Hi Sam, we need our own water circulation pump for the ice machine. It sits in the sump and lifts water to the top of the freezing plate, 0.6 m above the water, at 10 L/min or more. It runs about 20 minutes at a time, day and night, in a cabinet that reaches 40 °C. The water is hard, and the pumps we buy now die when it gets into the motor. We'd build 50,000 a year, and I want it to cost us no more than $12 each.

What's fixed: 115 V, 60 Hz, and at most 35 W while pumping. Water stands 45 to 90 mm deep over the sump floor. The pump hangs upright from two M5 screws, 76 mm apart and 255 mm above that floor, in a panel that leans 21.5° out over the sump. The hose has a 25 mm bore and comes down from above. You have 115 mm front to back, 145 mm sideways and 280 mm of height, and it should weigh no more than 1.5 kg.

Service people take it out for descaling, so it must come off with the two screws left in the panel, and the wet end must open without loose bits falling in the sump. Half-melted ice from 15 mm up has to stay out of it. Somebody will lean on it, so the mounting should take a 30 N downward pull on top of the pump's weight. If it jams it must shut itself off before anything burns, and any metal housing or mount has to be earthed.

## Design

**Where the water stands**

Hung on its screws, the pump clears the sump floor by about 13 mm. Measured from its lowest point, the water therefore stands between 32 and 77 mm. The impeller must lie below the first figure and the motor well above the second. The other cases are 0.6 m of lift, a start on mains current, a jammed rotor, and 30 N pulling down on the mounting.

**No seal to wear out**

A dry pump beside the sump needs a shaft seal, which hard water wears, and its rubbing costs torque that a cheap motor lacks at rest. A submerged motor with a magnetic coupling avoids the seal, but adds magnets and puts its heat into water that we are trying to freeze.

So the motor stands above the water and a long shaft reaches down to a flooded casing. The casing's roof is at 25 mm, under the lowest water. The flange below the motor starts at 112 mm, 35 mm over the highest. Where the shaft enters, an 11 mm hole surrounds the 8 mm shaft and nothing touches. Water that spills there falls back into the sump. A 24 mm rubber disc on the shaft, inside the flange, throws off what creeps upward.

Three legs join flange and casing. Separate metal posts would need fastenings at both ends, so roof, shaft collar, hose barb, legs and flange are one ABS moulding.

**A cheap motor that starts the load**

A capacitor motor is more efficient, but the price aim speaks against the extra part and 35 W leaves room to do without it. I choose a shaded-pole motor: four coils in series, and a copper ring round part of each pole to make the field turn.

Two poles would run near 3,300 rpm. For the same tip speed the impeller shrinks to about 24 mm, and its inlet to some 10 mm, which scale soon narrows. Four poles give about 1,450 rpm under load.

The rated load is 0.04 Nm, or 0.04 × 2π × 1,450/60 = 6.1 W at the shaft, for an estimated 27 W in. The stack is 24 mm high and 80 mm across, with a 40 mm rotor and a 0.3 mm air gap. The gap widens toward each pole's leading tip, because the torque otherwise sags too far at half speed. Starting torque is estimated at only 8 to 20 mNm, so the bearings must have non-contact seals.

**Impeller and casing**

At 1,450 rpm a 54 mm impeller has a tip speed of π × 0.054 × 1,450/60 = 4.1 m/s. Taking u²/2g, the head at no flow is about 0.86 m. A 44 mm impeller would reach 0.57 m, short of the plate.

Six backward-curved vanes run 1 mm above the cover's floor. Twelve low vanes on top of the disc, 1 mm under the roof, hold pressure away from the open collar. A spiral wall and a channel in the cover lead the water to the barb.

The inlet is 24 mm wide, which a 15 mm lump would pass. A 1.6 mm bar splits it into gaps of about 11 mm.

The cover snaps on, so there are no screws to lose. At 0.09 bar over some 5,600 mm² the water pushes it with 50 N, shared by five catches. Three notches at the seam take a blade.

**One shaft on two bearings**

Two 608 bearings sit 53 mm apart in the motor, and the impeller overhangs the lower one by about 124 mm. With an 8 mm steel shaft, 1 N sideways moves the impeller F·a²(L + a)/3EI = 0.02 mm, little against its clearances. A wave washer preloads both bearings with about 60 N.

**Hanging from a leaning panel**

The bracket is 2 mm stainless 304. Its foot is clamped between motor and flange; its back rises 10 mm behind the motor, then forks into two ears bent to the panel's 21.5°. Keyholes with a 10.5 mm eye and a 6.5 mm slot let the pump lift off slackened screws. Steel sleeves in the flange take the clamping force, so the plastic cannot creep and loosen it.

At the eye each ear keeps 30.5 − 10.5 = 20 mm of metal. With 44 N at 45 mm, bending is 44 × 45 / (2 × 20 × 2²/6) = 74 MPa, before any help from the pressed darts. If only the screw heads hold the pump, all of this bending passes the keyholes, and their edges see up to 1.8 times as much, 134 MPa. Annealed 304 yields at about 205 MPa. Ears 24.5 mm wide in 1.5 mm sheet would reach 189 MPa, and 339 at the edges, which would yield and could let a mains motor topple into the water. The eye is still the bracket's weakest place: 30 N on the motor's front edge, 89 mm out, gives (14 × 45 + 30 × 89) / 26.7 = 124 MPa there, and 223 at the edges. That is over the yield, and worse toward one side, so the ears must become thicker or wider.

**Processes at 50,000 a year**

- Body, cover and impeller are injection moulded. The body needs two side slides, and a flange open in the middle so that the tool reaches the collar. Windows under the cover's catches let them form without slides.
- The motor shells are die-cast A380 with about 2° of draft. Stator seat and bearing pocket are bored in one chucking, since the air gap depends on their alignment. The shells weigh about 0.2 kg; cast iron is 2.7 times as dense, so it would add some 0.3 kg and break the mass limit.
- Laminations come from a progressive die, 2.4 million a year of each kind. The cage is die cast through the rotor stack.
- The bracket is blanked and formed from strip, and the shaft cut from ground bar.
- The coil formers are injection moulded, the copper rings bent from wire and welded shut, and the rubber disc cut from sheet.

**Bought parts**

Bearings, clips, washers, screws, rivets, sleeves, winding wire, a 130 °C thermal protector, a crimped splice, and the lead with its grommet, earth terminal and plug.

**Order of assembly**

1. Rivet the stator, fit shading rings and coil formers, wind it, and tie on protector and splice.
2. Lay the wave washer in the lower shell and press the stator into the warmed shell.
3. Press the cast rotor on the shaft, add clips and bearings, and lower it in.
4. Stand the grommet on the rim, connect the lead and screw down the earth.
5. Close the upper shell with four screws and push the rubber disc up the shaft.
6. Screw bracket and pump body under the motor.
7. Press on the impeller, tighten its screw and snap on the cover.

**Check against the brief**

- 10 L/min at 0.6 m: to be tested; I estimate 0.8 m of head at that flow.
- 35 W: to be tested; estimated 27 W.
- Room: met, 101 × 127 × 249 mm in 115 × 145 × 280.
- 1.5 kg: estimated 1.40 kg, to be weighed.
- Water from 45 to 90 mm: met, with the casing covered and the motor 54 mm clear.
- Dry motor over years of hard water: to be tested.
- Ice from 15 mm: met, with gaps of about 11 mm.
- Panel screws, and removal with them in place: met, with keyholes 76 mm apart whose 10.5 mm eyes pass the 9.5 mm head of an M5 pan screw.
- 25 mm hose: met, 27.2 mm over the ridges; the hose has to lean out a few millimetres to pass the motor.
- Opening without loose parts: met, as the cover comes off whole and frees nothing else; its hold against 50 N after many openings is to be tested.
- 30 N pull: missed at the motor's front edge, with an estimated 223 MPa at the keyhole edges when only the screw heads hold it, against a yield of about 205; in line with the shaft it is 134. The ears must be strengthened, then tested, also with the screws slack.
- 40 °C cabinet, 20-minute runs day and night: to be tested; the winding should reach about 105 °C. The ABS flange below must be measured too, and needs a more heat-resistant plastic if it passes about 80 °C.
- Jammed rotor: to be tested with the protector.
- Earthing: provided through the earth screw, bare rims and bare bosses; to be tested on every pump.
- $12: not costed; parts, tooling and labour must be priced before release. The shaded-pole motor, one-piece body and snapped cover serve it.

Trade-offs remain. The motor suits 60 Hz only. Its torque dips near 700 rpm: against 0.6 m of lift no water flows at that speed, so it should pass, but with no hose, or at low voltage without lift, it may crawl until the protector opens. Torque and load at that speed must be worked out for the lowest mains voltage, and the pole tips reshaped if the torque falls short. With ears 24.5 mm wide in 1.5 mm sheet, the hung pump's natural frequencies are estimated at 10 to 21 Hz. The ears it has are up to (2/1.5)³ × 30.5/24.5 = 3 times as stiff, which can lift these √3 = 1.7 times, to about 36 Hz at most. One may therefore lie on the running speed of about 24 Hz and shake the pump. Each must be worked out for this bracket and measured on a hung pump; the model has no remedy for it yet. A 30 N side pull at the barb would bend the ears, so the casing must be held while the hose is changed. Care alone is no cure: the stronger ears have to be sized for this pull as well.

design.py (build123d, millimetres) builds the pieces and their assembly, and ends with product, the parts list, where each made piece names the folder of its shop programs. Part 1 of 2:

FILE: design.py
"""Vertical sealless circulation pump for an ice machine: 115 V, 60 Hz, four-pole shaded-pole motor, about 1,500 rpm."""
from math import acos, atan2, cos, degrees, hypot, radians, sin, tan

from build123d import *


# Standard parts
SHAFT_D = 8
BEARING_D, BEARING_W, INNER_RING_D = 22, 7, 12.5  # ball bearing 608 with non-contact seals, as rubbing lips would hold the motor at rest
CLIP_GROOVE_D, CLIP_D, CLIP_T = 6, 12, 0.7  # DIN 6799 6
WAVE_D, WAVE_BORE, WAVE_FITTED, WAVE_FREE = 21.5, 16.7, 1.6, 2.8  # wave washer, which preloads the bearings with about 60 N
M4, M4_CLEAR, M4_CORE = 4, 4.5, 3.3
M3, M3_CLEAR, M3_CORE, M3_WASHER = 3, 3.4, 2.5, (7, 3.2, 0.5)  # the impeller's screw and its DIN 137 spring washer
PAN_HEADS = {M3: (5.6, 2.4), M4: (8, 3.1)}
LOCK_D, LOCK_BORE, LOCK_T = 7.6, 4.1, 0.9
SLEEVE_D, SLEEVE_BORE, SLEEVE_GRIP, SLEEVE_SEAT = 6, 4.4, 0.08, 3  # compression limiters for M4, which keep the screws' force off the plastic
RIVET_D, RIVET_HEAD = 3, (5.3, 1.8)
TERMINAL_T, TERMINAL_L, BARREL_R, BARREL_L = 0.8, 12, 1.6, 5  # ring terminal DIN 46234 4-1
PROTECTOR, SPLICE_D, SPLICE_L = (5.4, 13.5, 2.4), 3.6, 10

# Casing: pear-shaped, from the impeller's room to the nose under the barb
CASING_R, CASING_X, NOSE_R, NOSE_Y = 42.5, 2, 16.5, -54  # off the shaft's axis, so that the room widens toward the outlet
WALL, DRAFT = 2.5, 1
COVER_H, COVER_WALL, FLOOR_Z, COVER_EDGE = 17.7, 2, 7, 2.5
TROUGH_R, TROUGH_W, TROUGH_START, TROUGH_END = 30, 16, 105, (2, -50)
INLET_D, INLET_H, GUARD_T = 24, 5, 1.6  # a bar across the inlet keeps ice cubes out
NOTCH_W, NOTCH_H = 6, 1
NOTCHES = [(CASING_X + CASING_R, 0), (CASING_X - CASING_R, 0), (0, NOSE_Y - NOSE_R)]  # for a blade that prises the cover off
SNAPS = [*NOTCHES[:2], (0, CASING_R), (21, -48), (-20, -48)]
LIP_H, LIP_IN, LIP_PLAY, CREST, CATCH_TIP = 9, 4.2, 0.1, 2.25, 2.8  # snap joint, as insets from the outline: the catches overlap the crest by 0.55
CREST_Z, RAMP_ANGLE, CATCH_W, CATCH_PRELOAD = -3.2, 50, 10, 0.2  # five sprung ramps draw the lip on to the floor against 50 N of water, and let go one by one under a blade
SEAL_H, SEAL_T, SEAL_GRIP = 3, 1.4, 0.12  # a ridge on the cover's floor, tight inside the lip all round
VOLUTE = [(-7, -29.5), (-28, -13.5), (-28.5, 17.5)]  # the spiral wall, from its tongue; it ends short of the lip, so that the room behind it is flushed
VOLUTE_T = 1.8

# Pump body, heights from the casing's seam
ROOF_H, ROOF_EDGE = 7, 6.5
COLLAR_R, COLLAR_H, COLLAR_EDGE, COLLAR_HOLE, VENT_D, VENT_Z = 17.5, 37, 3, 11, 5, 11.5
BARB_R, RIDGE_R, BARB_BORE, BARB_H, BARB_BLEND, RIDGES, RIDGE_PITCH = 12.4, 13.6, 20, 28, 2.5, 3, 4.7  # for 25 mm (1 inch) hose
FLANGE_R, FLANGE_WALL, FLANGE_Z, FLANGE_H, LOBE_R = 37.5, 3, 94, 19, 4.8
BODY_SCREW_R, FLANGE_DRAFT, LEG_ROOT = 35.5, 0.7, 12
# Sections of the legs at the roof, and how far they lean out up to the flange; their inner sides are hollowed to an even wall
FRONT_LEG = [(15.2, -17.7), (22.6, -17.5), (28.3, -6.4), (24.9, -6.3), (20.8, -14.3), (15.2, -14.5)]
REAR_LEG = [(5.7, 21), (5.7, 28.1), (0, 28.6), (-5.7, 28.1), (-5.7, 21), (-3.2, 21), (-2.4, 25.5), (2.4, 25.5), (3.2, 21)]
FRONT_LEAN, REAR_LEAN = (6.8, -5.3), (0, 8.6)

# Impeller, heights from the vanes' lower edge: clockwise from above, tip speed 4.1 m/s, about 0.8 m of head at 10 L/min
IMPELLER_D, DISC_T, VANES, VANE_H, VANE_T, VANE_GAP = 54, 2, 6, 6.5, 1.6, 1
VANE = [(10.5, 0), (17, 8.5), (17.5, 21.5)]
BACK_VANES, BACK_VANE_H, BACK_VANE_T = 12, 3, 1.2  # they hold back 0.5 m of the 0.6 m at the rim, so that little spills from the collar
HUB_D, HUB_H, HUB_CORE, SOCKET_GRIP, SOCKET_SEAT, SOCKET_H = 13, 35, 9, 0.08, 3, 16
FLAT_X, FLAT_L = 3, 18

# Bracket, heights from the foot's underside; x of the face toward the motor
SHEET, BEND_R, BACK_X = 2, 2, -54
FOOT_W, FOOT_STRAIGHT, FOOT_END_R, FOOT_CUT_R = 39, 16, 5, 22  # half width
WAIST_W, WAIST_Z, FORK_W, FORK_Z = 38, 37, 6, 55.5
EAR_Z, EAR_ANGLE, EAR_L, EAR_IN, EAR_OUT, SHOULDER_L = 80, 21.5, 40.5, 21.5, 52, 6.5  # the shoulders between the ears lean with them
CORNER_R = 3
KEY_Y, KEY_EYE, KEY_SLOT, KEY_FROM, KEY_TO = 38, 10.5, 6.5, 24.5, 32  # keyholes for M5 screws
DART_Y, DART_R, DART_BELOW, DART_ABOVE = 23, 8, 7, 31

# Motor shells: the lower one from its neck's underside, the upper one from its rim
NECK_R, NECK_H, BOSS_R = 34, 9.5, 4
CUP_R, CUP_TOP_R, STEP_Z, STEP_H, SHELL_R, LOWER_H = 40, 41.2, 25.5, 2.5, 42.8, 45
BAND_R, BAND_H, UPPER_H, DOME_EDGE, CROWN = 44, 4, 24, 10, 3
SHELL_SCREW_R, LUG_R, LUG_ANGLE, LOWER_LUG_H, UPPER_LUG_H = 47, 4.5, 35, 10.5, 6
PAD_ANGLE, SCALLOP_R = 29, 5.5
CAST_DRAFT, STOCK = 2, 0.4
LOWER_SEAT_D, LOWER_SEAT = 79.91, 18  # the stator is pressed into the warmed shell, down to the shoulder
UPPER_SEAT_D, UPPER_SEAT = 80.05, 9  # slips over the stator, which centres it, with 3 to spare for the stack's height
LOWER_POCKET_Z, UPPER_POCKET_Z, HOUSING_Z, HOUSING_R, RELIEF_R = 3.5, 20.5, 13, 14, 8.5
LEAD_IN_W, LEAD_IN_H = 0.5, 1  # at the mouth of each seat and pocket
PILOT = (1.6, 1.25, 7)  # cored lead of a tapped hole: radius at its mouth and at its end, depth
SHAFT_HOLE, BOSS_THREAD, EARTH_THREAD, DRILL_PAST = 10, 11, 12, 1.5
GROMMET_W, GROMMET_H, GROMMET_PLAY, CORES_Z = 10, 12, 0.3, 9.5  # the lead leaves by a notch in the upper shell's rim

# Stator and rotor: when warm, 40 mNm at 1,450 rpm from 0.41 A and 27 W, 8 to 20 mNm at rest and 13 in the dip at 700 rpm
LAMINA_T, LAMINAE = 0.5, 48  # electrical steel, each sheet insulated from the next
STACK = LAMINA_T * LAMINAE
STATOR_D, ROTOR_D, AIR_GAP = 80, 40, 0.3
POLE_W, SHOE_X, SHOE_Y, TIP_R, LEADING_ANGLE, TRAILING_ANGLE = 12, 22.5, 12, 22.7, 48, 33
EASE, EASE_FROM = 1, 19  # the air gap widens from this angle to the leading tip, which damps the third harmonic and lifts the torque at half speed
YOKE_X, YOKE_END, YOKE_EAR_X, STACK_HOLE_R = 35.5, (29, 20), 22.5, 34.5  # an ear in each slot takes a rivet, the earth screw or the press's guide pin
SHADE_WIRE, SHADE_SPAN, SHADE_PLAY = 2, 4.5, 0.05
SHADE_X, SHADE_Y = SHOE_X - SHADE_WIRE / 2 - SHADE_PLAY, (SHADE_SPAN - POLE_W - SHADE_WIRE) / 2 - SHADE_PLAY
FORMER_T, FORMER_PLAY, FORMER_DRAFT, LAP, COIL_T, CHEEK_OVER = 1.75, 0.15, 0.5, 3, 8.2, 1.2  # laps and cheeks give 2.5 or more of creepage to the iron
COIL_Y = POLE_W / 2 + FORMER_PLAY + FORMER_T + COIL_T
TURNS, WIRE_D = 390, 0.3  # a coil, with a copper fill of 0.54; the four are in series
BARS, BAR = 22, [(9.5, -0.6, 0.5), (19.3, -2, 0.6), (19.3, 2, 0.6), (9.5, 0.6, 0.5)]
END_RING_IN, END_RING_OUT, END_RING_H = 9, 19.6, 5.5
KNURL_D, ROTOR_BORE = 8.08, 8.02  # the bore passes the bearing's seat and bites on a straight knurl, which is drawn as a plain band
SLINGER_D, SLINGER_T, SLINGER_GRIP = 24, 2, 0.4

# Limits of the motor's fits, under and over the size as drawn
STATOR_LIMITS, LOWER_SEAT_LIMITS = [-0.04, 0.06], [-0.03, 0]  # the stator stays tight in the hot shell
STATOR_BORE_LIMITS, ROTOR_LIMITS = [0, 0.08], [-0.04, 0.04]  # they keep the air gap
KNURL_LIMITS, ROTOR_BORE_LIMITS = [0, 0.1], [-0.02, 0.03]  # the knurl always bites, and the bore still passes the bar

# The lead's loop: places and headings of its middle core, and the step from core to core
LEAD_LOOP = [((-49, -1, 195), (0.2, 0.1, 1)), ((-38.5, 6, 212.5), (1, 0.9, 1.1)), ((-14, 30, 225.5), (1, 1, 0)), ((0.5, 44, 221.5), (1, 0.9, -0.8)), ((9.5, 52, 208), (0.3, 0.2, -1))]
LEAD_STEP, CORE_D, CORE_PITCH = (-0.8, 1.6, -0.8), 2, 2.2
PLUG_AT, PLUG, PLUG_PITCH = (11, 53, 188), (13.8, 5.4, 19.6), 4.2

# Heights above the floor
BODY_AT = FLOOR_Z + COVER_WALL + LIP_H  # the lip seats on the cover's floor, and the seam stays a little open
BRACKET_AT = BODY_AT + FLANGE_Z + FLANGE_H
LOWER_AT = BRACKET_AT + SHEET
STACK_AT = LOWER_AT + LOWER_H - LOWER_SEAT
UPPER_AT = LOWER_AT + LOWER_H
IMPELLER_AT = FLOOR_Z + COVER_WALL + VANE_GAP
SHAFT_AT = IMPELLER_AT + HUB_H - SOCKET_H
BEARINGS_AT = (LOWER_AT + LOWER_POCKET_Z + WAVE_FITTED, UPPER_AT + UPPER_POCKET_Z - BEARING_W)
CLIPS_AT = (BEARINGS_AT[0] + BEARING_W, BEARINGS_AT[1] - CLIP_T)
SLINGER_AT = BRACKET_AT - 8

# Shaft, from its foot; it keeps the surface of the ground bar
SHAFT_L = BEARINGS_AT[1] + BEARING_W - SHAFT_AT
GROOVE_W = CLIP_T + 0.05
GROOVES = (CLIPS_AT[0] - SHAFT_AT - 0.05, CLIPS_AT[1] - SHAFT_AT)
KNURL = (STACK_AT - SHAFT_AT - 1, STACK_AT - SHAFT_AT + STACK + 1)
FOOT_THREAD, FOOT_DRILL, FOOT_SINK = 7.5, 10, 3.6  # M3 for the impeller's screw

BASE = (Align.CENTER, Align.CENTER, Align.MIN)
SHELL_SCREWS = PolarLocations(SHELL_SCREW_R, 4, 45).locations
BODY_SCREWS = PolarLocations(BODY_SCREW_R, 3).locations


def slope(height, angle=DRAFT):
    return height * tan(radians(angle))


def polar(r, angle):
    return r * cos(radians(angle)), r * sin(radians(angle))


def outline(*corners):
    """A flat shape through corners (u, v), or (u, v, radius) where it is rounded."""
    with BuildSketch() as shape:
        Polygon(*[c[:2] for c in corners], align=None)
        for u, v, *radius in corners:
            if radius:
                fillet(shape.vertices().sort_by_distance((u, v, 0))[0], radius[0])
    return shape.face()


def turned(*corners, at=(0, 0), mode=Mode.ADD):
    """Revolves a section of corners (r, z) about an upright axis."""
    return revolve(Pos(*at) * (Plane.XZ * outline(*corners)), Axis((*at, 0), (0, 0, 1)), mode=mode)


def pear(inset, z):
    """The casing's outline at height z."""
    length = hypot(CASING_X, NOSE_Y)
    big, small, angle = CASING_R - inset, NOSE_R - inset, degrees(acos((CASING_R - NOSE_R) / length)) - 90
    (bx, by), (sx, sy) = polar(big, angle), polar(small, angle)
    with BuildSketch(Plane((0, NOSE_Y, z), x_dir=(-NOSE_Y, -CASING_X, 0))) as shape:
        with BuildLine():
            ThreePointArc((bx, length + by), (0, length + big), (-bx, length + by))
            Line((-bx, length + by), (-sx, sy))
            ThreePointArc((-sx, sy), (0, -small), (sx, sy))
            Line((sx, sy), (bx, length + by))
        make_face()
    return shape.sketch.face()


def pear_block(*rows):
    """A solid through outlines (inset, z), from the bottom up."""
    with BuildPart() as block:
        for (a, low), (b, high) in zip(rows, rows[1:]):
            extrude(pear(a, low), high - low, dir=(0, 0, 1), taper=degrees(atan2(b - a, high - low)))
    return block.part


def pear_pan(inset, bottom, top, edge):
    """A drafted block of the casing's outline, widest at top, with a round lower edge."""
    with BuildPart() as pan:
        extrude(pear(inset, top), top - bottom, dir=(0, 0, -1), taper=DRAFT)
        fillet(pan.edges().group_by(Axis.Z)[0], edge)
    return pan.part


def trough(inset):
    """The collecting channel in the cover's floor, which ends under the barb."""
    leave = degrees(atan2(TROUGH_END[1], TROUGH_END[0]) + acos(TROUGH_R / hypot(*TROUGH_END)))
    with BuildPart() as channel:
        with BuildSketch(Plane.XY.offset(FLOOR_Z + COVER_WALL)):
            with BuildLine(mode=Mode.PRIVATE) as path:
                arc = CenterArc((0, 0), TROUGH_R, TROUGH_START, leave - TROUGH_START)
                Line(arc @ 1, TROUGH_END)
            SlotArc(path.wire(), TROUGH_W - 2 * inset)
        extrude(amount=inset - FLOOR_Z - COVER_WALL, taper=3)
        fillet(channel.edges().group_by(Axis.Z)[0], 3 - inset)
    return channel.part


def at_snaps(width, *rows):
    """Short lengths of a band round the cover, between outlines (outer inset, inner inset, z)."""
    with BuildPart() as lengths:
        add(pear_block(*[(outer, z) for outer, _, z in rows]))
        add(pear_block(*[(inner, z) for _, inner, z in rows]), mode=Mode.SUBTRACT)
        with BuildSketch():
            with Locations(SNAPS):
                Rectangle(width, width)
        extrude(amount=COVER_H, taper=DRAFT, mode=Mode.INTERSECT)
    return lengths.part


def ramp(inset):
    """Height of the snap's ramp from the seam, at this inset."""
    return CREST_Z + slope(inset - CREST, 90 - RAMP_ANGLE)


def catch_z(inset):
    """Height of a catch's underside: lower than the ramp that it presses on."""
    return BODY_AT + ramp(inset) - CATCH_PRELOAD


def catch_windows():
    """A window under each catch lets the mould form it; it lies outside the lip's seat and the sealing ridge."""
    return at_snaps(CATCH_W + 1, (CATCH_TIP - 1.3, CATCH_TIP + 0.15, FLOOR_Z - 1), (CATCH_TIP - 1.2, CATCH_TIP + 0.05, catch_z(CATCH_TIP)))


def make_cover():
    with BuildPart() as cover:
        add(pear_pan(0, FLOOR_Z, COVER_H, COVER_EDGE))
        add(trough(0))
        add(pear_pan(COVER_WALL, FLOOR_Z + COVER_WALL, COVER_H, 0.5), mode=Mode.SUBTRACT)
        add(trough(COVER_WALL), mode=Mode.SUBTRACT)
        r, low = INLET_D / 2, FLOOR_Z - INLET_H
        turned((0, low), (r + 1.8, low), (r + 2, FLOOR_Z), (0, FLOOR_Z))
        turned((0, low), (r, low), (r + 0.2, FLOOR_Z + COVER_WALL), (0, FLOOR_Z + COVER_WALL), mode=Mode.SUBTRACT)
        with BuildSketch(Plane.XY.offset(low)):
            Rectangle(INLET_D + 1, GUARD_T)
        extrude(amount=INLET_H, taper=DRAFT)
        # The sealing ridge leans with the lip's inner face, and has a lead-in
        floor, flank = FLOOR_Z + COVER_WALL, LIP_IN - SEAL_GRIP
        with BuildPart():
            add(pear_block((flank, floor), (flank + slope(SEAL_H - 1), floor + SEAL_H - 1), (flank + 0.5, floor + SEAL_H)))
            add(pear_block((flank + SEAL_T, floor), (flank + SEAL_T - slope(SEAL_H), floor + SEAL_H)), mode=Mode.SUBTRACT)
        # Five catches snap over the crest of the body's lip, high up where the wall can give
        root, tip = 1.4, catch_z(CATCH_TIP)
        add(catch_windows(), mode=Mode.SUBTRACT)
        add(at_snaps(CATCH_W, (1, root, catch_z(root)), (1, CATCH_TIP, tip), (1, CATCH_TIP - 0.02, tip + 0.5), (1, COVER_WALL - 0.1, COVER_H)))
        with Locations([(x, y, COVER_H) for x, y in NOTCHES]):
            Box(NOTCH_W, NOTCH_W, 2 * NOTCH_H, mode=Mode.SUBTRACT)
    return cover.part


def leg(section, lean):
    """A leaning leg, with a root that runs on up inside the flange."""
    way = Vector(*lean, FLANGE_Z - ROOF_H)
    with BuildPart() as strut:
        extrude(Pos(0, 0, ROOF_H) * outline(*section), way.length, dir=way)
        extrude(strut.faces().sort_by(Axis.Z)[-1], LEG_ROOT, taper=DRAFT)
    return strut.part


def vent():
    # The collar's air vent runs down to the roof, so that the core forms it
    with BuildPart() as arch:
        with BuildSketch(Plane.XZ.offset(COLLAR_R - 2 * WALL)):
            with Locations((0, VENT_Z)):
                Circle(VENT_D / 2)
            Polygon((-VENT_D / 2 - 0.3, 0), (VENT_D / 2 + 0.3, 0), (VENT_D / 2, VENT_Z), (-VENT_D / 2, VENT_Z), align=None)
        extrude(amount=2 * WALL + 1.3)
    return arch.part


def casing_top():
    """Roof, barb, collar, lip and volute wall."""
    groove, collar_top = CATCH_TIP + LIP_PLAY, COLLAR_R - slope(COLLAR_H - ROOF_H, 2)
    steps = [BARB_H - k * RIDGE_PITCH for k in range(RIDGES, 0, -1)]
    ridges = [corner for z in steps for corner in ((BARB_R, z - 0.2), (RIDGE_R, z))]
    with BuildPart() as top:
        extrude(pear(0, 0), ROOF_H, dir=(0, 0, 1))
        fillet(top.edges().group_by(Axis.Z)[-1], ROOF_EDGE)
        turned((0, 1), (BARB_R, 1), *ridges, (BARB_R, BARB_H), (0, BARB_H), at=(0, NOSE_Y))
        low_edges = [e for e in top.edges() if e.bounding_box().max.Z < ROOF_H + 0.1]
        fillet([e for e in low_edges if abs(hypot((e @ 0.5).X, (e @ 0.5).Y - NOSE_Y) - BARB_R) < 0.01], BARB_BLEND)
        turned((0, ROOF_H - 1), (COLLAR_R + 2, ROOF_H - 1), (COLLAR_R + 2, ROOF_H), (COLLAR_R, ROOF_H, 1), (collar_top, COLLAR_H, COLLAR_EDGE), (0, COLLAR_H))
        # Lip down to the cover's floor: a lead-in, a crest, a ramp and a groove for the catches
        add(pear_block((groove, -LIP_H), (groove, CREST_Z - 2.5), (CREST, CREST_Z - 0.5), (CREST, CREST_Z), (groove, ramp(groove)), (groove, 0)))
        # Water room, bores and vent
        with BuildPart(mode=Mode.SUBTRACT) as room:
            extrude(pear(LIP_IN, -LIP_H), LIP_H + ROOF_H - WALL, dir=(0, 0, 1), taper=DRAFT)
            fillet(room.edges().group_by(Axis.Z)[-1], 2)
        turned((0, 0), (BARB_BORE / 2 + slope(BARB_H, 0.7), 0), (BARB_BORE / 2, BARB_H), (0, BARB_H), at=(0, NOSE_Y), mode=Mode.SUBTRACT)
        turned((0, 0), (COLLAR_R - WALL + slope(ROOF_H, 2), 0), (collar_top - WALL, COLLAR_H - WALL, 1), (COLLAR_HOLE / 2 + slope(WALL, 2), COLLAR_H - WALL),
               (COLLAR_HOLE / 2, COLLAR_H), (0, COLLAR_H), mode=Mode.SUBTRACT)
        add(vent(), mode=Mode.SUBTRACT)
        # Volute wall
        with BuildSketch(Plane.XY.offset(ROOF_H - WALL)):
            with BuildLine(mode=Mode.PRIVATE):
                spiral = ThreePointArc(*VOLUTE)
            SlotArc(spiral, VOLUTE_T)
        extrude(amount=WALL - ROOF_H - LIP_H + LIP_PLAY, taper=DRAFT)
    return top.part


def flange():
    """An open ring with six screw lobes, of which the motor takes every other one; the bracket's foot is let into its top."""
    height, seat = FLANGE_H + SHEET, (SLEEVE_D - SLEEVE_GRIP) / 2
    bore, lean = FLANGE_R - FLANGE_WALL, slope(height, FLANGE_DRAFT)
    with BuildPart() as ring:
        with BuildSketch() as plan:
            Circle(FLANGE_R)
            with PolarLocations(BODY_SCREW_R, 6):
                Circle(LOBE_R)
            fillet([v for v in plan.vertices() if abs(hypot(v.X, v.Y) - FLANGE_R) < 0.01], 2)
        extrude(amount=height, taper=FLANGE_DRAFT)
        Cone(bore, bore + lean, height, align=BASE, mode=Mode.SUBTRACT)
        with PolarLocations(BODY_SCREW_R, 6) as lobes:
            Cone(LOBE_R - lean, LOBE_R - 2 * lean, height, align=BASE)
        for lobe in lobes.locations:
            turned((0, 0), (seat, 0), (seat, SLEEVE_SEAT), (seat + slope(height - SLEEVE_SEAT, FLANGE_DRAFT), height), (0, height), at=tuple(lobe.position)[:2], mode=Mode.SUBTRACT)
        with Locations((polar(BODY_SCREW_R, 120)[0] + FOOT_END_R + 1, 0, FLANGE_H)):
            Box(FLANGE_R, 3 * FLANGE_R, SHEET, align=(Align.MAX, Align.CENTER, Align.MIN), mode=Mode.SUBTRACT)
    return ring.part


def make_pump_body():
    front = leg(FRONT_LEG, FRONT_LEAN)
    with BuildPart() as body:
        add(casing_top())
        add(Pos(0, 0, FLANGE_Z) * flange())
        add([front, front.mirror(Plane.YZ), leg(REAR_LEG, REAR_LEAN)])
    return body.part

def make_impeller():
    top, floor = VANE_H + DISC_T, HUB_H - SOCKET_H
    with BuildPart() as impeller:
        with BuildSketch(Plane.XY.offset(VANE_H)):
            with BuildLine(mode=Mode.PRIVATE):
                curve = ThreePointArc(*VANE)
            with PolarLocations(0, VANES):
                SlotArc(curve, VANE_T)
            Circle(IMPELLER_D / 2, mode=Mode.INTERSECT)
        extrude(amount=-VANE_H, taper=DRAFT)
        turned((0, VANE_H), (IMPELLER_D / 2, VANE_H), (IMPELLER_D / 2 - slope(DISC_T), top), (HUB_D / 2 + slope(HUB_H - top), top, 1), (HUB_D / 2, HUB_H), (0, HUB_H))
        turned((0, VANE_H), (HUB_CORE / 2, VANE_H), (HUB_CORE / 2 - slope(floor - top), floor - DISC_T, 0.8), (0, floor - DISC_T), mode=Mode.SUBTRACT)
        with BuildSketch(Plane.XY.offset(top)):
            with PolarLocations((HUB_D + IMPELLER_D) / 4 - 0.5, BACK_VANES):
                SlotOverall((IMPELLER_D - HUB_D) / 2 + 0.8, BACK_VANE_T)
        extrude(amount=BACK_VANE_H, taper=DRAFT)
        # A tight socket centres it on the shaft, whose flat drives it; a screw from below keeps it on
        with BuildSketch(Plane.XY.offset(floor)):
            Circle((SHAFT_D - SOCKET_GRIP) / 2)
            with Locations((FLAT_X, 0)):
                Rectangle(HUB_D, HUB_D, align=(Align.MIN, Align.CENTER), mode=Mode.SUBTRACT)
        seat = extrude(amount=SOCKET_SEAT, mode=Mode.SUBTRACT)
        extrude(seat.faces().sort_by(Axis.Z)[-1], SOCKET_H - SOCKET_SEAT, taper=-DRAFT / 2, mode=Mode.SUBTRACT)
        with Locations((0, 0, floor)):
            Hole(M3_CLEAR / 2, DISC_T)
    return impeller.part


EAR = Plane((BACK_X, 0, EAR_Z), x_dir=(0, 1, 0), z_dir=(cos(radians(EAR_ANGLE)), 0, -sin(radians(EAR_ANGLE))))


def behind_bracket(depth, reach=70):
    """All that lies behind the bracket's inner face, set back by depth: foot, back, ears and darts."""
    x, knee = BACK_X - depth, EAR_Z + slope(depth, EAR_ANGLE / 2)
    low, high = Vector(BACK_X, 0, EAR_Z - DART_BELOW), EAR.from_local_coords((0, DART_ABOVE))
    crest = Plane(low, x_dir=(0, 1, 0), z_dir=high - low)
    with BuildPart() as solid:
        side = outline((10, SHEET - depth), (x, SHEET - depth, BEND_R + depth), (x, knee, 2 * BEND_R + depth),
                       (x + slope(55, EAR_ANGLE), knee + 55), (-90, knee + 55), (-90, -30), (10, -30))
        extrude(Plane.XZ * side, reach, both=True)
        with BuildSketch(crest.offset(-3)):
            with Locations((DART_Y, DART_R), (-DART_Y, DART_R)):
                Circle(DART_R - depth)
        extrude(amount=(high - low).length + 6)
    return solid.part


def make_bracket():
    tip, shoulder = (EAR.from_local_coords((0, s)).Z for s in (EAR_L, SHOULDER_L))
    prong = [(FOOT_W, -1), (FOOT_W, 5), (WAIST_W, WAIST_Z, 20), (EAR_OUT, EAR_Z - 4, 20), (EAR_OUT, tip, CORNER_R), (EAR_IN, tip, CORNER_R),
             (EAR_IN, shoulder, CORNER_R + 1), (FORK_W, shoulder, CORNER_R), (FORK_W, FORK_Z, FORK_W - 0.5)]
    x, y = polar(BODY_SCREW_R, 120)
    toe = [(BACK_X + FOOT_STRAIGHT, EAR_OUT), (BACK_X + FOOT_STRAIGHT, FOOT_W), (x + FOOT_END_R, y + FOOT_END_R, FOOT_END_R),
           (x + FOOT_END_R, FOOT_CUT_R, CORNER_R), (-FOOT_CUT_R - CORNER_R, FOOT_CUT_R / 2, 10)]
    with BuildPart() as bracket:
        add(behind_bracket(0))
        add(behind_bracket(SHEET), mode=Mode.SUBTRACT)
        extrude(Plane.YZ * outline(*prong, *[(-c[0], *c[1:]) for c in reversed(prong)]), 100, both=True, mode=Mode.INTERSECT)
        scrap = outline((EAR_OUT, -EAR_OUT), (EAR_OUT, EAR_OUT), *toe, *[(c[0], -c[1], *c[2:]) for c in reversed(toe)])
        extrude(scrap, 2 * SHEET, both=True, mode=Mode.SUBTRACT)
        with Locations((x, y), (x, -y)):
            Hole(M4_CLEAR / 2, 2 * SHEET)
        with BuildSketch(EAR):
            for side in (-KEY_Y, KEY_Y):
                with Locations((side, KEY_FROM)):
                    Circle(KEY_EYE / 2)
                with Locations((side, (KEY_FROM + KEY_TO) / 2)):
                    SlotCenterToCenter(KEY_TO - KEY_FROM, KEY_SLOT, rotation=90)
        extrude(amount=2 * SHEET, both=True, mode=Mode.SUBTRACT)
    return bracket.part


def lugs(z, height):
    """Four screw lugs, from the rim at z."""
    apex, root = SHELL_SCREW_R + LUG_R / sin(radians(LUG_ANGLE)), CUP_R
    with BuildPart() as four:
        with BuildSketch(Plane.XY.offset(z)):
            with PolarLocations(0, 4, 45):
                add(outline((root, -slope(apex - root, LUG_ANGLE)), (apex, 0, LUG_R), (root, slope(apex - root, LUG_ANGLE))))
        extrude(amount=height, taper=CAST_DRAFT)
    return four.part


def tapped(x, y, z, thread, way):
    """A blind M4 hole that runs up (way 1) or down (-1) from z, with the drill's point."""
    end = thread + DRILL_PAST
    section = [(0, -SHEET - 1), (M4 / 2, -SHEET - 1), (M4 / 2, thread), (M4_CORE / 2, thread), (M4_CORE / 2, end), (0, end + 1)]
    turned(*[(r, z + way * depth) for r, depth in section], at=(x, y), mode=Mode.SUBTRACT)


def bored(d, mouth, floor):
    """A flat-bottomed seat between two heights, with a lead-in."""
    step = LEAD_IN_H if floor > mouth else -LEAD_IN_H
    turned((0, mouth), (d / 2 + LEAD_IN_W, mouth), (d / 2, mouth + step), (d / 2, floor), (0, floor), mode=Mode.SUBTRACT)


def make_lower_casting():
    rim, ledge, shoulder = LOWER_H + STOCK, NECK_H + WALL, LOWER_H - LOWER_SEAT + STOCK
    seat = BEARING_D / 2 - STOCK
    with BuildPart() as casting:
        turned((0, 0), (NECK_R, 0, 0.8), (NECK_R + 0.4, NECK_H, 0.8), (CUP_R, NECK_H), (CUP_TOP_R, STEP_Z), (SHELL_R - 0.5, STEP_Z + STEP_H), (SHELL_R, rim), (0, rim))
        add(lugs(rim, -LOWER_LUG_H - STOCK))
        # A raised pad under each lug; it runs up to the rim so that the die opens
        pad = outline((CUP_R, STEP_Z), (CUP_TOP_R, STEP_Z), (SHELL_R + 0.1, STEP_Z + 1.5), (SHELL_R + 0.6, rim), (CUP_R, rim))
        for angle in range(45, 360, 90):
            revolve(Rot(0, 0, angle - PAD_ANGLE / 2) * (Plane.XZ * pad), Axis.Z, PAD_ANGLE)
        # Inside, with the bearing's housing and the earth boss
        with BuildPart(mode=Mode.SUBTRACT):
            turned((0, rim), (STATOR_D / 2 - STOCK, rim), (CUP_R - WALL, ledge, 1), (NECK_R - 2.3, ledge, 1), (NECK_R - 2.8, WALL, 1), (HOUSING_R + 0.3, WALL, 1),
                   (HOUSING_R - 0.2, HOUSING_Z), (seat + 0.1, HOUSING_Z), (seat - 0.3, LOWER_POCKET_Z + STOCK), (RELIEF_R, LOWER_POCKET_Z + STOCK),
                   (RELIEF_R - 0.2, WALL), (SHAFT_HOLE / 2 + 0.3, WALL), (SHAFT_HOLE / 2, 0), (0, 0))
            with BuildSketch(Plane.XY.offset(shoulder)):
                with Locations((0, -STACK_HOLE_R - BOSS_R)):
                    SlotCenterToCenter(2 * BOSS_R, 2 * BOSS_R - 1, rotation=90)
            extrude(amount=-shoulder, taper=-CAST_DRAFT, mode=Mode.SUBTRACT)
        with Locations((0, -STACK_HOLE_R, shoulder)):
            Cone(*PILOT, align=BASE, rotation=(180, 0, 0), mode=Mode.SUBTRACT)
        # Bosses for the body screws; the one beyond the bracket's foot has a spigot, which enters the flange and meets the sleeve
        for place in BODY_SCREWS:
            turned((0, 0), (BOSS_R, 0), (BOSS_R + 0.3, NECK_H), (BOSS_R - 1, BOSS_THREAD + 4, 1), (0, BOSS_THREAD + 4), at=tuple(place.position)[:2])
        with Locations((BODY_SCREW_R, 0, -SHEET)):
            Cone(SLEEVE_D / 2, SLEEVE_D / 2 + slope(SHEET, CAST_DRAFT), SHEET, align=BASE)
        with Locations([Pos(0, 0, low) * place for place, low in zip(BODY_SCREWS, (-SHEET, 0, 0))]):
            Cone(*PILOT, align=BASE, mode=Mode.SUBTRACT)
        with Locations((0, 0, rim)), Locations(SHELL_SCREWS):
            Cone(*PILOT, align=BASE, rotation=(180, 0, 0), mode=Mode.SUBTRACT)
    return casting.part


def make_lower_shell():
    with BuildPart() as shell:
        add(make_lower_casting())
        split(bisect_by=Plane.XY.offset(LOWER_H), keep=Keep.BOTTOM)
        bored(LOWER_SEAT_D, LOWER_H, LOWER_H - LOWER_SEAT)
        bored(BEARING_D, HOUSING_Z, LOWER_POCKET_Z)
        with Locations((0, 0, LOWER_H)), Locations(SHELL_SCREWS):
            Hole(M4 / 2, LOWER_LUG_H)
        for place in BODY_SCREWS:
            tapped(*place.position, BOSS_THREAD, 1)
        tapped(0, -STACK_HOLE_R, LOWER_H - LOWER_SEAT, EARTH_THREAD, -1)
    return shell.part


def cord_notch(inset=0):
    """Open to the rim, so that the cap comes down over the grommet of the finished lead."""
    half, top, lean = GROMMET_W / 2 - inset, GROMMET_H - inset, slope(GROMMET_H, CAST_DRAFT)
    with BuildPart() as notch:
        with BuildSketch(Plane.YZ.offset(-BAND_R - 0.5)):
            add(outline((-half - lean, -STOCK), (half + lean, -STOCK), (half, top, 1.5), (-half, top, 1.5)))
        extrude(amount=7)
    return notch.part


def make_upper_casting():
    seat, ceiling = BEARING_D / 2 - STOCK, UPPER_H - WALL
    with BuildPart() as casting:
        turned((0, -STOCK), (BAND_R, -STOCK), (BAND_R - 0.2, BAND_H), (SHELL_R + 0.2, BAND_H + 0.3), (SHELL_R - 0.4, UPPER_H - CROWN, DOME_EDGE), (HOUSING_R, UPPER_H, 150), (0, UPPER_H))
        add(lugs(-STOCK, UPPER_LUG_H + STOCK))
        with Locations((0, 0, UPPER_LUG_H)), Locations(SHELL_SCREWS):
            Cone(SCALLOP_R, SCALLOP_R + slope(UPPER_H, CAST_DRAFT), UPPER_H, align=BASE, mode=Mode.SUBTRACT)
        # Inside, with the bearing's housing
        turned((0, -STOCK), (STATOR_D / 2 - 0.3, -STOCK), (STATOR_D / 2 - 1, ceiling - CROWN, DOME_EDGE - 3), (HOUSING_R + 0.3, ceiling, 1), (HOUSING_R - 0.2, HOUSING_Z),
               (seat + 0.1, HOUSING_Z), (seat - 0.3, UPPER_POCKET_Z - STOCK), (RELIEF_R, UPPER_POCKET_Z - STOCK), (RELIEF_R - 0.2, ceiling), (0, ceiling), mode=Mode.SUBTRACT)
        add(cord_notch(), mode=Mode.SUBTRACT)
    return casting.part


def make_upper_shell():
    with BuildPart() as shell:
        add(make_upper_casting())
        split(bisect_by=Plane.XY, keep=Keep.TOP)
        bored(UPPER_SEAT_D, 0, UPPER_SEAT)
        bored(BEARING_D, HOUSING_Z, UPPER_POCKET_Z)
        with Locations(SHELL_SCREWS):
            Hole(M4_CLEAR / 2)
    return shell.part


def make_shaft():
    r, knurl, groove = SHAFT_D / 2, KNURL_D / 2, CLIP_GROOVE_D / 2
    low, high = ([(r, z), (groove, z), (groove, z + GROOVE_W), (r, z + GROOVE_W)] for z in GROOVES)
    with BuildPart() as shaft:
        turned((0, 0), (r - 0.5, 0), (r, 1), *low, (r, KNURL[0] - 0.5), (knurl, KNURL[0]), (knurl, KNURL[1]),
               (r, KNURL[1] + 0.5), *high, (r, SHAFT_L - 1), (r - 0.5, SHAFT_L), (0, SHAFT_L))
        turned((0, 0), (FOOT_SINK / 2, 0), (M3 / 2, 0.5), (M3 / 2, FOOT_THREAD), (M3_CORE / 2, FOOT_THREAD), (M3_CORE / 2, FOOT_DRILL - 0.75), (0, FOOT_DRILL), mode=Mode.SUBTRACT)
        with Locations((FLAT_X, 0, 0)):
            Box(SHAFT_D, SHAFT_D, FLAT_L, align=(Align.MIN, Align.CENTER, Align.MIN), mode=Mode.SUBTRACT)
    return shaft.part


def winding_slot():
    """Corners of the slot between the leading tip of the pole on +x and the shaded tip of the pole on +y."""
    bore, half = ROTOR_D / 2 + AIR_GAP, POLE_W / 2
    notch_x, notch_y = SHADE_X - SHADE_WIRE / 2 - SHADE_PLAY, half + SHADE_WIRE + 2 * SHADE_PLAY
    yoke = [(YOKE_X, half, 0.3), (*YOKE_END, 1), (YOKE_EAR_X, YOKE_END[1], 2)]
    leading = [polar(bore - 2, EASE_FROM), polar(bore + 0.1, EASE_FROM), (*polar(bore + EASE, (EASE_FROM + LEADING_ANGLE) / 2), 15), (*polar(bore + EASE, LEADING_ANGLE), 0.3),
               (*polar(TIP_R + EASE, LEADING_ANGLE), 0.4), (SHOE_X, SHOE_Y, 2), (SHOE_X, half, 0.3)]
    shaded = [polar(bore - 4, TRAILING_ANGLE), (*polar(TIP_R, TRAILING_ANGLE), 0.4), (SHOE_X, SHOE_Y, 1), (SHOE_X, notch_y, 0.3), (notch_x, notch_y, 0.9), (notch_x, half, 0.9)]
    return leading + yoke + [(c[1], c[0], *c[2:]) for c in reversed(shaded + yoke)]


def shading_slot():
    """Corners of the slot that parts the shaded third from the pole on +x; the field sweeps clockwise."""
    y, half = SHADE_Y + SHADE_SPAN / 2, SHADE_WIRE / 2 + SHADE_PLAY
    return [(ROTOR_D / 2 - 2, y - half), (SHOE_X, y - half, 0.9), (SHOE_X, y + half, 0.9), (ROTOR_D / 2 - 2, y + half)]


def stack_holes():
    """Diameters and places of the holes in the yoke's ears."""
    return [(d, polar(STACK_HOLE_R, 45 + 90 * k)) for k, d in enumerate(2 * (M4_CLEAR, RIVET_D + 0.1))]


def make_stator_lamination():
    with BuildPart() as lamination:
        with BuildSketch():
            Circle(STATOR_D / 2)
            Circle(ROTOR_D / 2 + AIR_GAP, mode=Mode.SUBTRACT)
            with PolarLocations(0, 4):
                add([outline(*winding_slot()), outline(*shading_slot())], mode=Mode.SUBTRACT)
            for d, place in stack_holes():
                with Locations(place):
                    Circle(d / 2, mode=Mode.SUBTRACT)
        extrude(amount=LAMINA_T)
    return lamination.part


def make_rotor_lamination():
    with BuildPart() as lamination:
        with BuildSketch():
            Circle(ROTOR_D / 2)
            Circle(ROTOR_BORE / 2, mode=Mode.SUBTRACT)
            with PolarLocations(0, BARS):
                add(outline(*BAR), mode=Mode.SUBTRACT)
        extrude(amount=LAMINA_T)
    return lamination.part


def make_rotor_cage():
    draft = slope(END_RING_H, 4)
    with BuildPart() as cage:
        for z, end in ((0, -END_RING_H), (STACK, STACK + END_RING_H)):
            turned((END_RING_IN, z), (END_RING_OUT, z), (END_RING_OUT - draft, end, 0.8), (END_RING_IN + draft, end, 0.8))
        with BuildSketch():
            with PolarLocations(0, BARS):
                add(outline(*BAR))
        extrude(amount=STACK)
    return cage.part


def make_shading_ring():
    """One shorted turn of copper wire: it goes in from below as a hairpin, whose ends are folded together and TIG welded."""
    with BuildPart() as ring:
        with BuildSketch(Plane.YZ, mode=Mode.PRIVATE) as loop:
            SlotCenterToCenter(STACK, SHADE_SPAN, rotation=90)
        with BuildSketch(Plane.XY):
            with Locations((0, SHADE_SPAN / 2)):
                Circle(SHADE_WIRE / 2)
        sweep(path=loop.sketch.wire())
    return ring.part


def pole_room(inset, y0, y1, z=0):
    """The room between shoe and yoke, from y0 to y1 across the pole on +x."""
    side = [(SHOE_X, YOKE_END[1]), YOKE_END, (YOKE_X, POLE_W / 2)]
    with BuildSketch(Plane.XY.offset(z)) as room:
        add(outline(*side, *[(x, -y) for x, y in reversed(side)]))
        offset(amount=-inset, kind=Kind.INTERSECTION)
        with Locations((0, (y0 + y1) / 2)):
            Rectangle(STATOR_D, y1 - y0, mode=Mode.INTERSECT)
    return room.sketch.face()


def make_coil_former():
    """Half a coil former: a saddle with two cheeks, on the pole's end face at z = 0. Its skirts lap those of the other half."""
    skirt, top, cheek = (STACK - LAP) / 2, FORMER_T + COIL_T + CHEEK_OVER, COIL_Y + CHEEK_OVER
    lean, tongue = slope(skirt, FORMER_DRAFT), FORMER_T / 2 - 0.02
    inner, outer = POLE_W / 2 + FORMER_PLAY, POLE_W / 2 + FORMER_PLAY + FORMER_T
    with BuildPart() as former:
        extrude(pole_room(FORMER_PLAY, -cheek, cheek, -skirt), skirt + top, dir=(0, 0, 1), taper=FORMER_DRAFT)
        with BuildPart(mode=Mode.SUBTRACT):
            extrude(pole_room(FORMER_PLAY + FORMER_T, -cheek - 1, cheek + 1, -skirt), skirt + top, dir=(0, 0, 1), taper=-FORMER_DRAFT)
            saddle = outline((-outer, -skirt), (outer, -skirt), (outer - lean, FORMER_T, 1), (lean - outer, FORMER_T, 1))
            extrude(Plane.YZ * saddle, STATOR_D, both=True, mode=Mode.SUBTRACT)
        extrude(Plane.YZ * outline((-inner, -skirt), (inner, -skirt), (inner - lean, 0), (lean - inner, 0)), STATOR_D, both=True, mode=Mode.SUBTRACT)
        # The lap is the wall's outer half on one side of the pole, and its inner half on the other
        for side, inset in ((1, FORMER_PLAY), (-1, FORMER_PLAY + FORMER_T - tongue)):
            with BuildSketch(Plane.XY.offset(-skirt)):
                for depth, mode in ((inset, Mode.ADD), (inset + tongue, Mode.SUBTRACT)):
                    add(pole_room(depth, *sorted((side * (POLE_W / 2 + depth), side * cheek))), mode=mode)
            extrude(amount=LAP - 0.2, dir=(0, 0, -1))
    return former.part


def make_field_coil():
    """Wound in place on two formers; neighbouring coils run in opposite senses."""
    w, h = 2 * (COIL_Y - COIL_T), STACK + 2 * FORMER_T
    with BuildPart() as coil:
        with BuildSketch(Plane.YZ):
            RectangleRounded(w + 2 * COIL_T, h + 2 * COIL_T, COIL_T + 1)
            RectangleRounded(w, h, 1, mode=Mode.SUBTRACT)
        extrude(amount=YOKE_X)
        extrude(pole_room(FORMER_PLAY + FORMER_T, -COIL_Y - 1, COIL_Y + 1), STACK, both=True, mode=Mode.INTERSECT)
    return coil.part


def make_ring(outside, inside, height):
    with BuildPart() as ring:
        with BuildSketch():
            Circle(outside / 2)
            Circle(inside / 2, mode=Mode.SUBTRACT)
        extrude(amount=height)
    return ring.part


def make_bearing_ring(face, land, track):
    """A ring from its seat at diameter face to diameter land."""
    # The row of balls is drawn as a band in a track, and the seals are left out
    with BuildPart() as ring:
        turned((face / 2, 0), (land / 2, 0), (land / 2, 2), (track / 2, 3), (track / 2, BEARING_W - 3), (land / 2, BEARING_W - 2), (land / 2, BEARING_W), (face / 2, BEARING_W))
    return ring.part


def make_slinger():
    return make_ring(SLINGER_D, SHAFT_D - SLINGER_GRIP, SLINGER_T)


def make_screw(d, length):
    """ISO 7045 pan head screw."""
    head, high = PAN_HEADS[d]
    with BuildPart() as screw:
        turned((0, -length), (0.39 * d, -length), (d / 2, d / 8 - length), (d / 2, 0), (head / 2, 0), (head / 2, high - 0.5, d / 3), (0.4 * d, high), (0, high))
        with BuildSketch(Plane.XY.offset(high)):
            Rectangle(1.1 * d, d / 4)
            Rectangle(d / 4, 1.1 * d)
        extrude(amount=-0.45 * d, taper=8, mode=Mode.SUBTRACT)
    return screw.part


def make_retaining_clip():
    with BuildPart() as clip:
        add(make_ring(CLIP_D, CLIP_GROOVE_D, CLIP_T))
        extrude(outline((0, -2.6), (3, -2.6), (CLIP_D / 2, -3.5), (CLIP_D / 2, 3.5), (3, 2.6), (0, 2.6)), CLIP_T, both=True, mode=Mode.SUBTRACT)
    return clip.part


def make_lock_washer():
    with BuildPart() as washer:
        add(make_ring(LOCK_D, LOCK_BORE, LOCK_T))
        Box(LOCK_D, 0.4, 3 * LOCK_T, align=(Align.MIN, Align.CENTER, Align.CENTER), mode=Mode.SUBTRACT)
    return washer.part


def make_thermal_protector():
    with BuildPart() as protector:
        Box(*PROTECTOR, align=BASE)
        fillet(protector.edges().filter_by(Axis.Y), 0.8)
    return protector.part


def make_rivet():
    """A solid rivet as set, through the stator's stack."""
    with BuildPart() as rivet:
        Cylinder(RIVET_D / 2, STACK, align=(Align.CENTER, Align.CENTER, Align.MAX))
        across, high = RIVET_HEAD
        for z, way in ((0, 1), (-STACK, -1)):
            turned((0, z), (across / 2, z), (across / 3, z + way * high, high), (0, z + way * high))
    return rivet.part


def make_splice():
    with BuildPart() as splice:
        Cylinder(SPLICE_D / 2, SPLICE_L, align=(Align.CENTER, Align.CENTER, Align.MAX))
        fillet(splice.edges().sort_by(Axis.Z)[0], 1)
    return splice.part


def make_earth_terminal():
    with BuildPart() as terminal:
        add(make_ring(8, 4.3, TERMINAL_T))
        with Locations((-3, 0, 0)):
            Box(BARREL_L, 3, TERMINAL_T, align=(Align.MAX, Align.CENTER, Align.MIN))
        with Locations((BARREL_L / 2 - TERMINAL_L, 0, BARREL_R + 0.1)):
            Cylinder(BARREL_R, BARREL_L, rotation=(0, 90, 0))
    return terminal.part

def make_grommet():
    """The nylon cord grip that is moulded on the lead. It stands on the lower shell's rim, with play in the notch so that the rims close; its flange takes a pull, and the stator a push."""
    with BuildPart() as grommet:
        add(cord_notch(GROMMET_PLAY))
        split(bisect_by=Plane.XY, keep=Keep.TOP)
        Cylinder(STATOR_D / 2, 2 * (STACK - LOWER_SEAT + 1), mode=Mode.SUBTRACT)
        with Locations((1.5 - STATOR_D / 2, 0, GROMMET_H)):
            Box(1.3, GROMMET_W + 3, GROMMET_H - (STACK - LOWER_SEAT + 1), align=(Align.MIN, Align.CENTER, Align.MAX))
        with Locations(Plane.YZ.offset(-CUP_R)), Locations((0, CORES_Z)), GridLocations(CORE_PITCH, 0, 3, 1):
            Hole(CORE_D / 2)
    return grommet.part


def make_plug():
    with BuildPart() as plug:
        Box(*PLUG, align=(Align.CENTER, Align.CENTER, Align.MAX))
        fillet(plug.edges().filter_by(Axis.Z), 0.5)
        with Locations((0, 0, -PLUG[2])), GridLocations(PLUG_PITCH, 0, 3, 1):
            Hole(1.5, 8)
    return plug.part


if __name__ == "__main__":
    stator_lamination, rotor_lamination, former, coil = make_stator_lamination(), make_rotor_lamination(), make_coil_former(), make_field_coil()
    shading_ring, clip, lock_washer = make_shading_ring(), make_retaining_clip(), make_lock_washer()
    inner_ring, outer_ring = make_bearing_ring(SHAFT_D, INNER_RING_D, 14), make_bearing_ring(BEARING_D, INNER_RING_D + 0.5, 14.1)
    shell_screw, body_screw = make_screw(M4, 16), make_screw(M4, 30)
    sleeve, rivet = make_ring(SLEEVE_D, SLEEVE_BORE, FLANGE_H), make_rivet()
    poles = [Pos(0, 0, STACK_AT + STACK / 2) * Rot(0, 0, angle) for angle in range(45, 360, 90)]
    coil_x, stack_top = SHOE_X + 3.8, STACK_AT + STACK
    protector_at = poles[1] * Pos(coil_x + 1.2, 0, STACK / 2 + FORMER_T + COIL_T)
    splice_at = poles[2] * Pos(coil_x, -COIL_Y - SPLICE_D / 2, STACK / 2 - 1)
    plug_at = Pos(PLUG_AT) * Rot(0, 0, 180)
    earth_at = Pos(0, -STACK_HOLE_R, stack_top) * Rot(0, 0, 5)  # tightening turns the barrel against a former's cheek
    under_hub = Pos(0, 0, SHAFT_AT - DISC_T - M3_WASHER[2])

    assembly = Compound(children=[
        Location() * make_cover(),  # Cover-1
        Pos(0, 0, BODY_AT) * make_pump_body(),  # Pump body-1
        Pos(0, 0, IMPELLER_AT) * make_impeller(),  # Impeller-1
        Pos(0, 0, BRACKET_AT) * make_bracket(),  # Bracket-1
        Pos(0, 0, LOWER_AT) * make_lower_shell(),  # Lower shell-1
        Pos(0, 0, UPPER_AT) * make_upper_shell(),  # Upper shell-1
        Pos(0, 0, SHAFT_AT) * make_shaft(),  # Shaft-1
        Pos(0, 0, SLINGER_AT) * make_slinger(),  # Slinger-1
        *[Pos(0, 0, STACK_AT + k * LAMINA_T) * Rot(0, 0, 45) * stator_lamination for k in range(LAMINAE)],  # Stator lamination
        *[Pos(x, 0, stack_top) * rivet for x in (-STACK_HOLE_R, STACK_HOLE_R)],  # Stack rivet
        *[Pos(0, 0, STACK_AT + k * LAMINA_T) * rotor_lamination for k in range(LAMINAE)],  # Rotor lamination
        Pos(0, 0, STACK_AT) * make_rotor_cage(),  # Rotor cage-1
        *[pole * Pos(SHADE_X, SHADE_Y, 0) * shading_ring for pole in poles],  # Shading ring
        *[pole * Rot(flip, 0, 0) * Pos(0, 0, STACK / 2) * former for flip in (0, 180) for pole in poles],  # Coil former
        *[pole * coil for pole in poles],  # Field coil
        protector_at * make_thermal_protector(),  # Thermal protector-1
        splice_at * make_splice(),  # Splice-1
        *[Pos(0, 0, z) * inner_ring for z in BEARINGS_AT],  # Bearing inner ring
        *[Pos(0, 0, z) * outer_ring for z in BEARINGS_AT],  # Bearing outer ring
        *[Pos(0, 0, z) * clip for z in CLIPS_AT],  # Retaining clip
        Pos(0, 0, LOWER_AT + LOWER_POCKET_Z) * make_ring(WAVE_D, WAVE_BORE, WAVE_FITTED),  # Wave washer-1
        *[Pos(0, 0, UPPER_AT + UPPER_LUG_H) * place * lock_washer for place in SHELL_SCREWS],  # Lock washer
        *[Pos(0, 0, UPPER_AT + UPPER_LUG_H + LOCK_T) * place * shell_screw for place in SHELL_SCREWS],  # Shell screw
        *[Pos(0, 0, BODY_AT + FLANGE_Z) * place * sleeve for place in BODY_SCREWS],  # Sleeve
        *[Pos(0, 0, BODY_AT + FLANGE_Z) * place * Rot(180, 0, 0) * body_screw for place in BODY_SCREWS],  # Body screw
        under_hub * make_ring(*M3_WASHER),  # Impeller washer-1
        under_hub * Rot(180, 0, 0) * make_screw(M3, 8),  # Impeller screw-1
        earth_at * make_earth_terminal(),  # Earth terminal-1
        earth_at * Pos(0, 0, TERMINAL_T) * lock_washer,  # Lock washer-5
        earth_at * Pos(0, 0, TERMINAL_T + LOCK_T) * make_screw(M4, 35),  # Earth screw-1
        Pos(0, 0, UPPER_AT) * make_grommet(),  # Grommet-1
        plug_at * make_plug(),  # Plug-1
    ])

    def copies(name, count):
        return [f"{name}-{k + 1}" for k in range(count)]

    stator_stack, rotor_stack = copies("Stator lamination", LAMINAE), copies("Rotor lamination", LAMINAE)
    UP, DOWN = [0, 0, 1], [0, 0, -1]
    in_seat = [LOWER_SEAT_D / 2, 0, LOWER_H - LOWER_SEAT / 2]

    def wire(d, finish, *points):
        return {"d": d, "finish": finish, "through": [["frame", *map(list, point)] for point in points]}

    def on(place, *point):
        return tuple((place * Pos(*point)).position)

    def round_stack(*places):
        """Points (radius, angle, height over the stack) of a wire that runs clockwise."""
        return [((*polar(r, angle), stack_top + z), (*polar(1, angle - 90), 0)) for r, angle, z in places]

    def in_grommet(k, x=3.5 - CUP_R):
        return (x, CORE_PITCH * (k - 1), UPPER_AT + CORES_Z), (-1, 0, 0)

    def lead(k, *inside):
        """Core k of the lead, from its terminal through the grommet and over the motor to the plug."""
        loop = [(Vector(place) + Vector(LEAD_STEP) * (k - 1), way) for place, way in LEAD_LOOP]
        return wire(CORE_D, "black plastic", *inside, in_grommet(k), in_grommet(k, -1 - BAND_R), *loop, (on(plug_at, PLUG_PITCH * (k - 1), 0, 0), DOWN))

    # Line, protector, the four coils in series, splice, neutral; switch and fuse are the ice machine's. The cap carries no wire.
    # The earth core, sleeved green and yellow inside, is the longest and runs behind the cheeks to its own screw, which passes through the stator
    # into the lower shell; from there the bare rims earth the upper shell, and the bare bosses the bracket, which steel sleeves clamp to them.
    into, out_of = (on(protector_at, 0, y * PROTECTOR[1] / 2, PROTECTOR[2] / 2) for y in (1, -1))
    earth_way = [(on(earth_at, -TERMINAL_L, 0, BARREL_R), (-1, 0, 0)), *round_stack((37.3, 232, 6), (37.3, 215, 2), (37.3, 198, 6))]
    cables = [lead(2, (into, (-1, -1, 0)), (on(poles[1], coil_x, COIL_Y + 2, STACK / 2 + 7), (-1, -1, -0.5))),
              wire(1, "copper", (out_of, (1, 1, 0)), (on(poles[1], coil_x, 3 - COIL_Y, STACK / 2 + 6.5), DOWN)),
              *[wire(1, "copper", *round_stack((30.5, slot + 17, 6), (29.5, slot, 8.5), (30.5, slot - 17, 6))) for slot in (90, 0, -90)],
              wire(1, "copper", (on(poles[2], coil_x, 1 - COIL_Y, STACK / 2 + 4), (-1, 1, 0)), (on(splice_at, 0, 1, 0), DOWN)),
              lead(1, (on(splice_at, 0, 0, 0), UP), ((-32.5, -2.5, stack_top + 5), (-1, 1, 0))),
              lead(0, *earth_way),
              wire(CORE_D + 0.4, "green and yellow plastic", *earth_way, in_grommet(0))]

    product = {
        "name": "Ice machine circulation pump",
        "yearly": 50000,
        "pieces": {
            "Cover": {"folder": "cover", "material": "ABS", "finish": "black plastic"},
            "Pump body": {"folder": "pump_body", "material": "ABS", "finish": "black plastic"},
            "Impeller": {"folder": "impeller", "material": "ABS", "finish": "black plastic"},
            "Bracket": {"folder": "bracket", "material": "stainless steel 304", "finish": "stainless steel"},
            "Lower shell": {"folder": "lower_shell", "material": "aluminium A380", "finish": "black paint"},
            "Upper shell": {"folder": "upper_shell", "material": "aluminium A380", "finish": "black paint"},
            "Shaft": {"folder": "shaft", "material": "stainless steel 303", "finish": "stainless steel"},
            "Slinger": {"folder": "slinger", "material": "rubber EPDM", "finish": "black rubber"},
            "Stator lamination": {"folder": "stator_lamination", "material": "electrical steel M400-50A", "finish": "phosphated steel"},
            "Rotor lamination": {"folder": "rotor_lamination", "material": "electrical steel M400-50A", "finish": "phosphated steel"},
            "Rotor cage": {"folder": "rotor_cage", "material": "aluminium A380", "finish": "aluminium"},
            "Shading ring": {"folder": "shading_ring", "material": "copper", "finish": "copper", "set": True},
            "Coil former": {"folder": "coil_former", "material": "PBT-GF30 V0", "finish": "white plastic"},
            "Field coil": {"bought": f"enamelled copper winding wire {WIRE_D} mm, class F, {TURNS} turns", "material": "copper", "finish": "copper", "grams": 27},
            "Thermal protector": {"bought": "thermal protector, sleeved bimetal cut-out with crimp tabs, 130 C 250 V 2 A", "finish": "white plastic", "grams": 1},
            "Splice": {"bought": "insulated closed-end crimp terminal for winding wire, 300 V", "material": "PA6 V0", "finish": "white plastic", "grams": 0.3},
            "Stack rivet": {"bought": f"RIVET {RIVET_D}x{STACK:g}", "finish": "zinc steel"},
            "Sleeve": {"bought": f"compression limiter, stainless spacer sleeve {SLEEVE_BORE} x {SLEEVE_D} x {FLANGE_H}", "material": "stainless steel 304", "finish": "stainless steel", "grams": 2},
            "Bearing inner ring": {"bought": "BEARING 608 2RSL, ball bearing 8 x 22 x 7 with low-friction non-contact seals", "material": "bearing steel 100Cr6", "finish": "steel"},
            "Bearing outer ring": {"bought": "BEARING 608 2RSL, ball bearing 8 x 22 x 7 with low-friction non-contact seals", "material": "bearing steel 100Cr6", "finish": "steel"},
            "Retaining clip": {"bought": "DIN6799 6"},
            # The three kinds of spring washer are drawn as flat rings of their fitted height
            "Wave washer": {"bought": f"wave spring washer {WAVE_BORE} x {WAVE_D}, free height {WAVE_FREE}, 60 N at {WAVE_FITTED}", "material": "stainless spring steel 301", "finish": "stainless steel", "grams": 0.4},
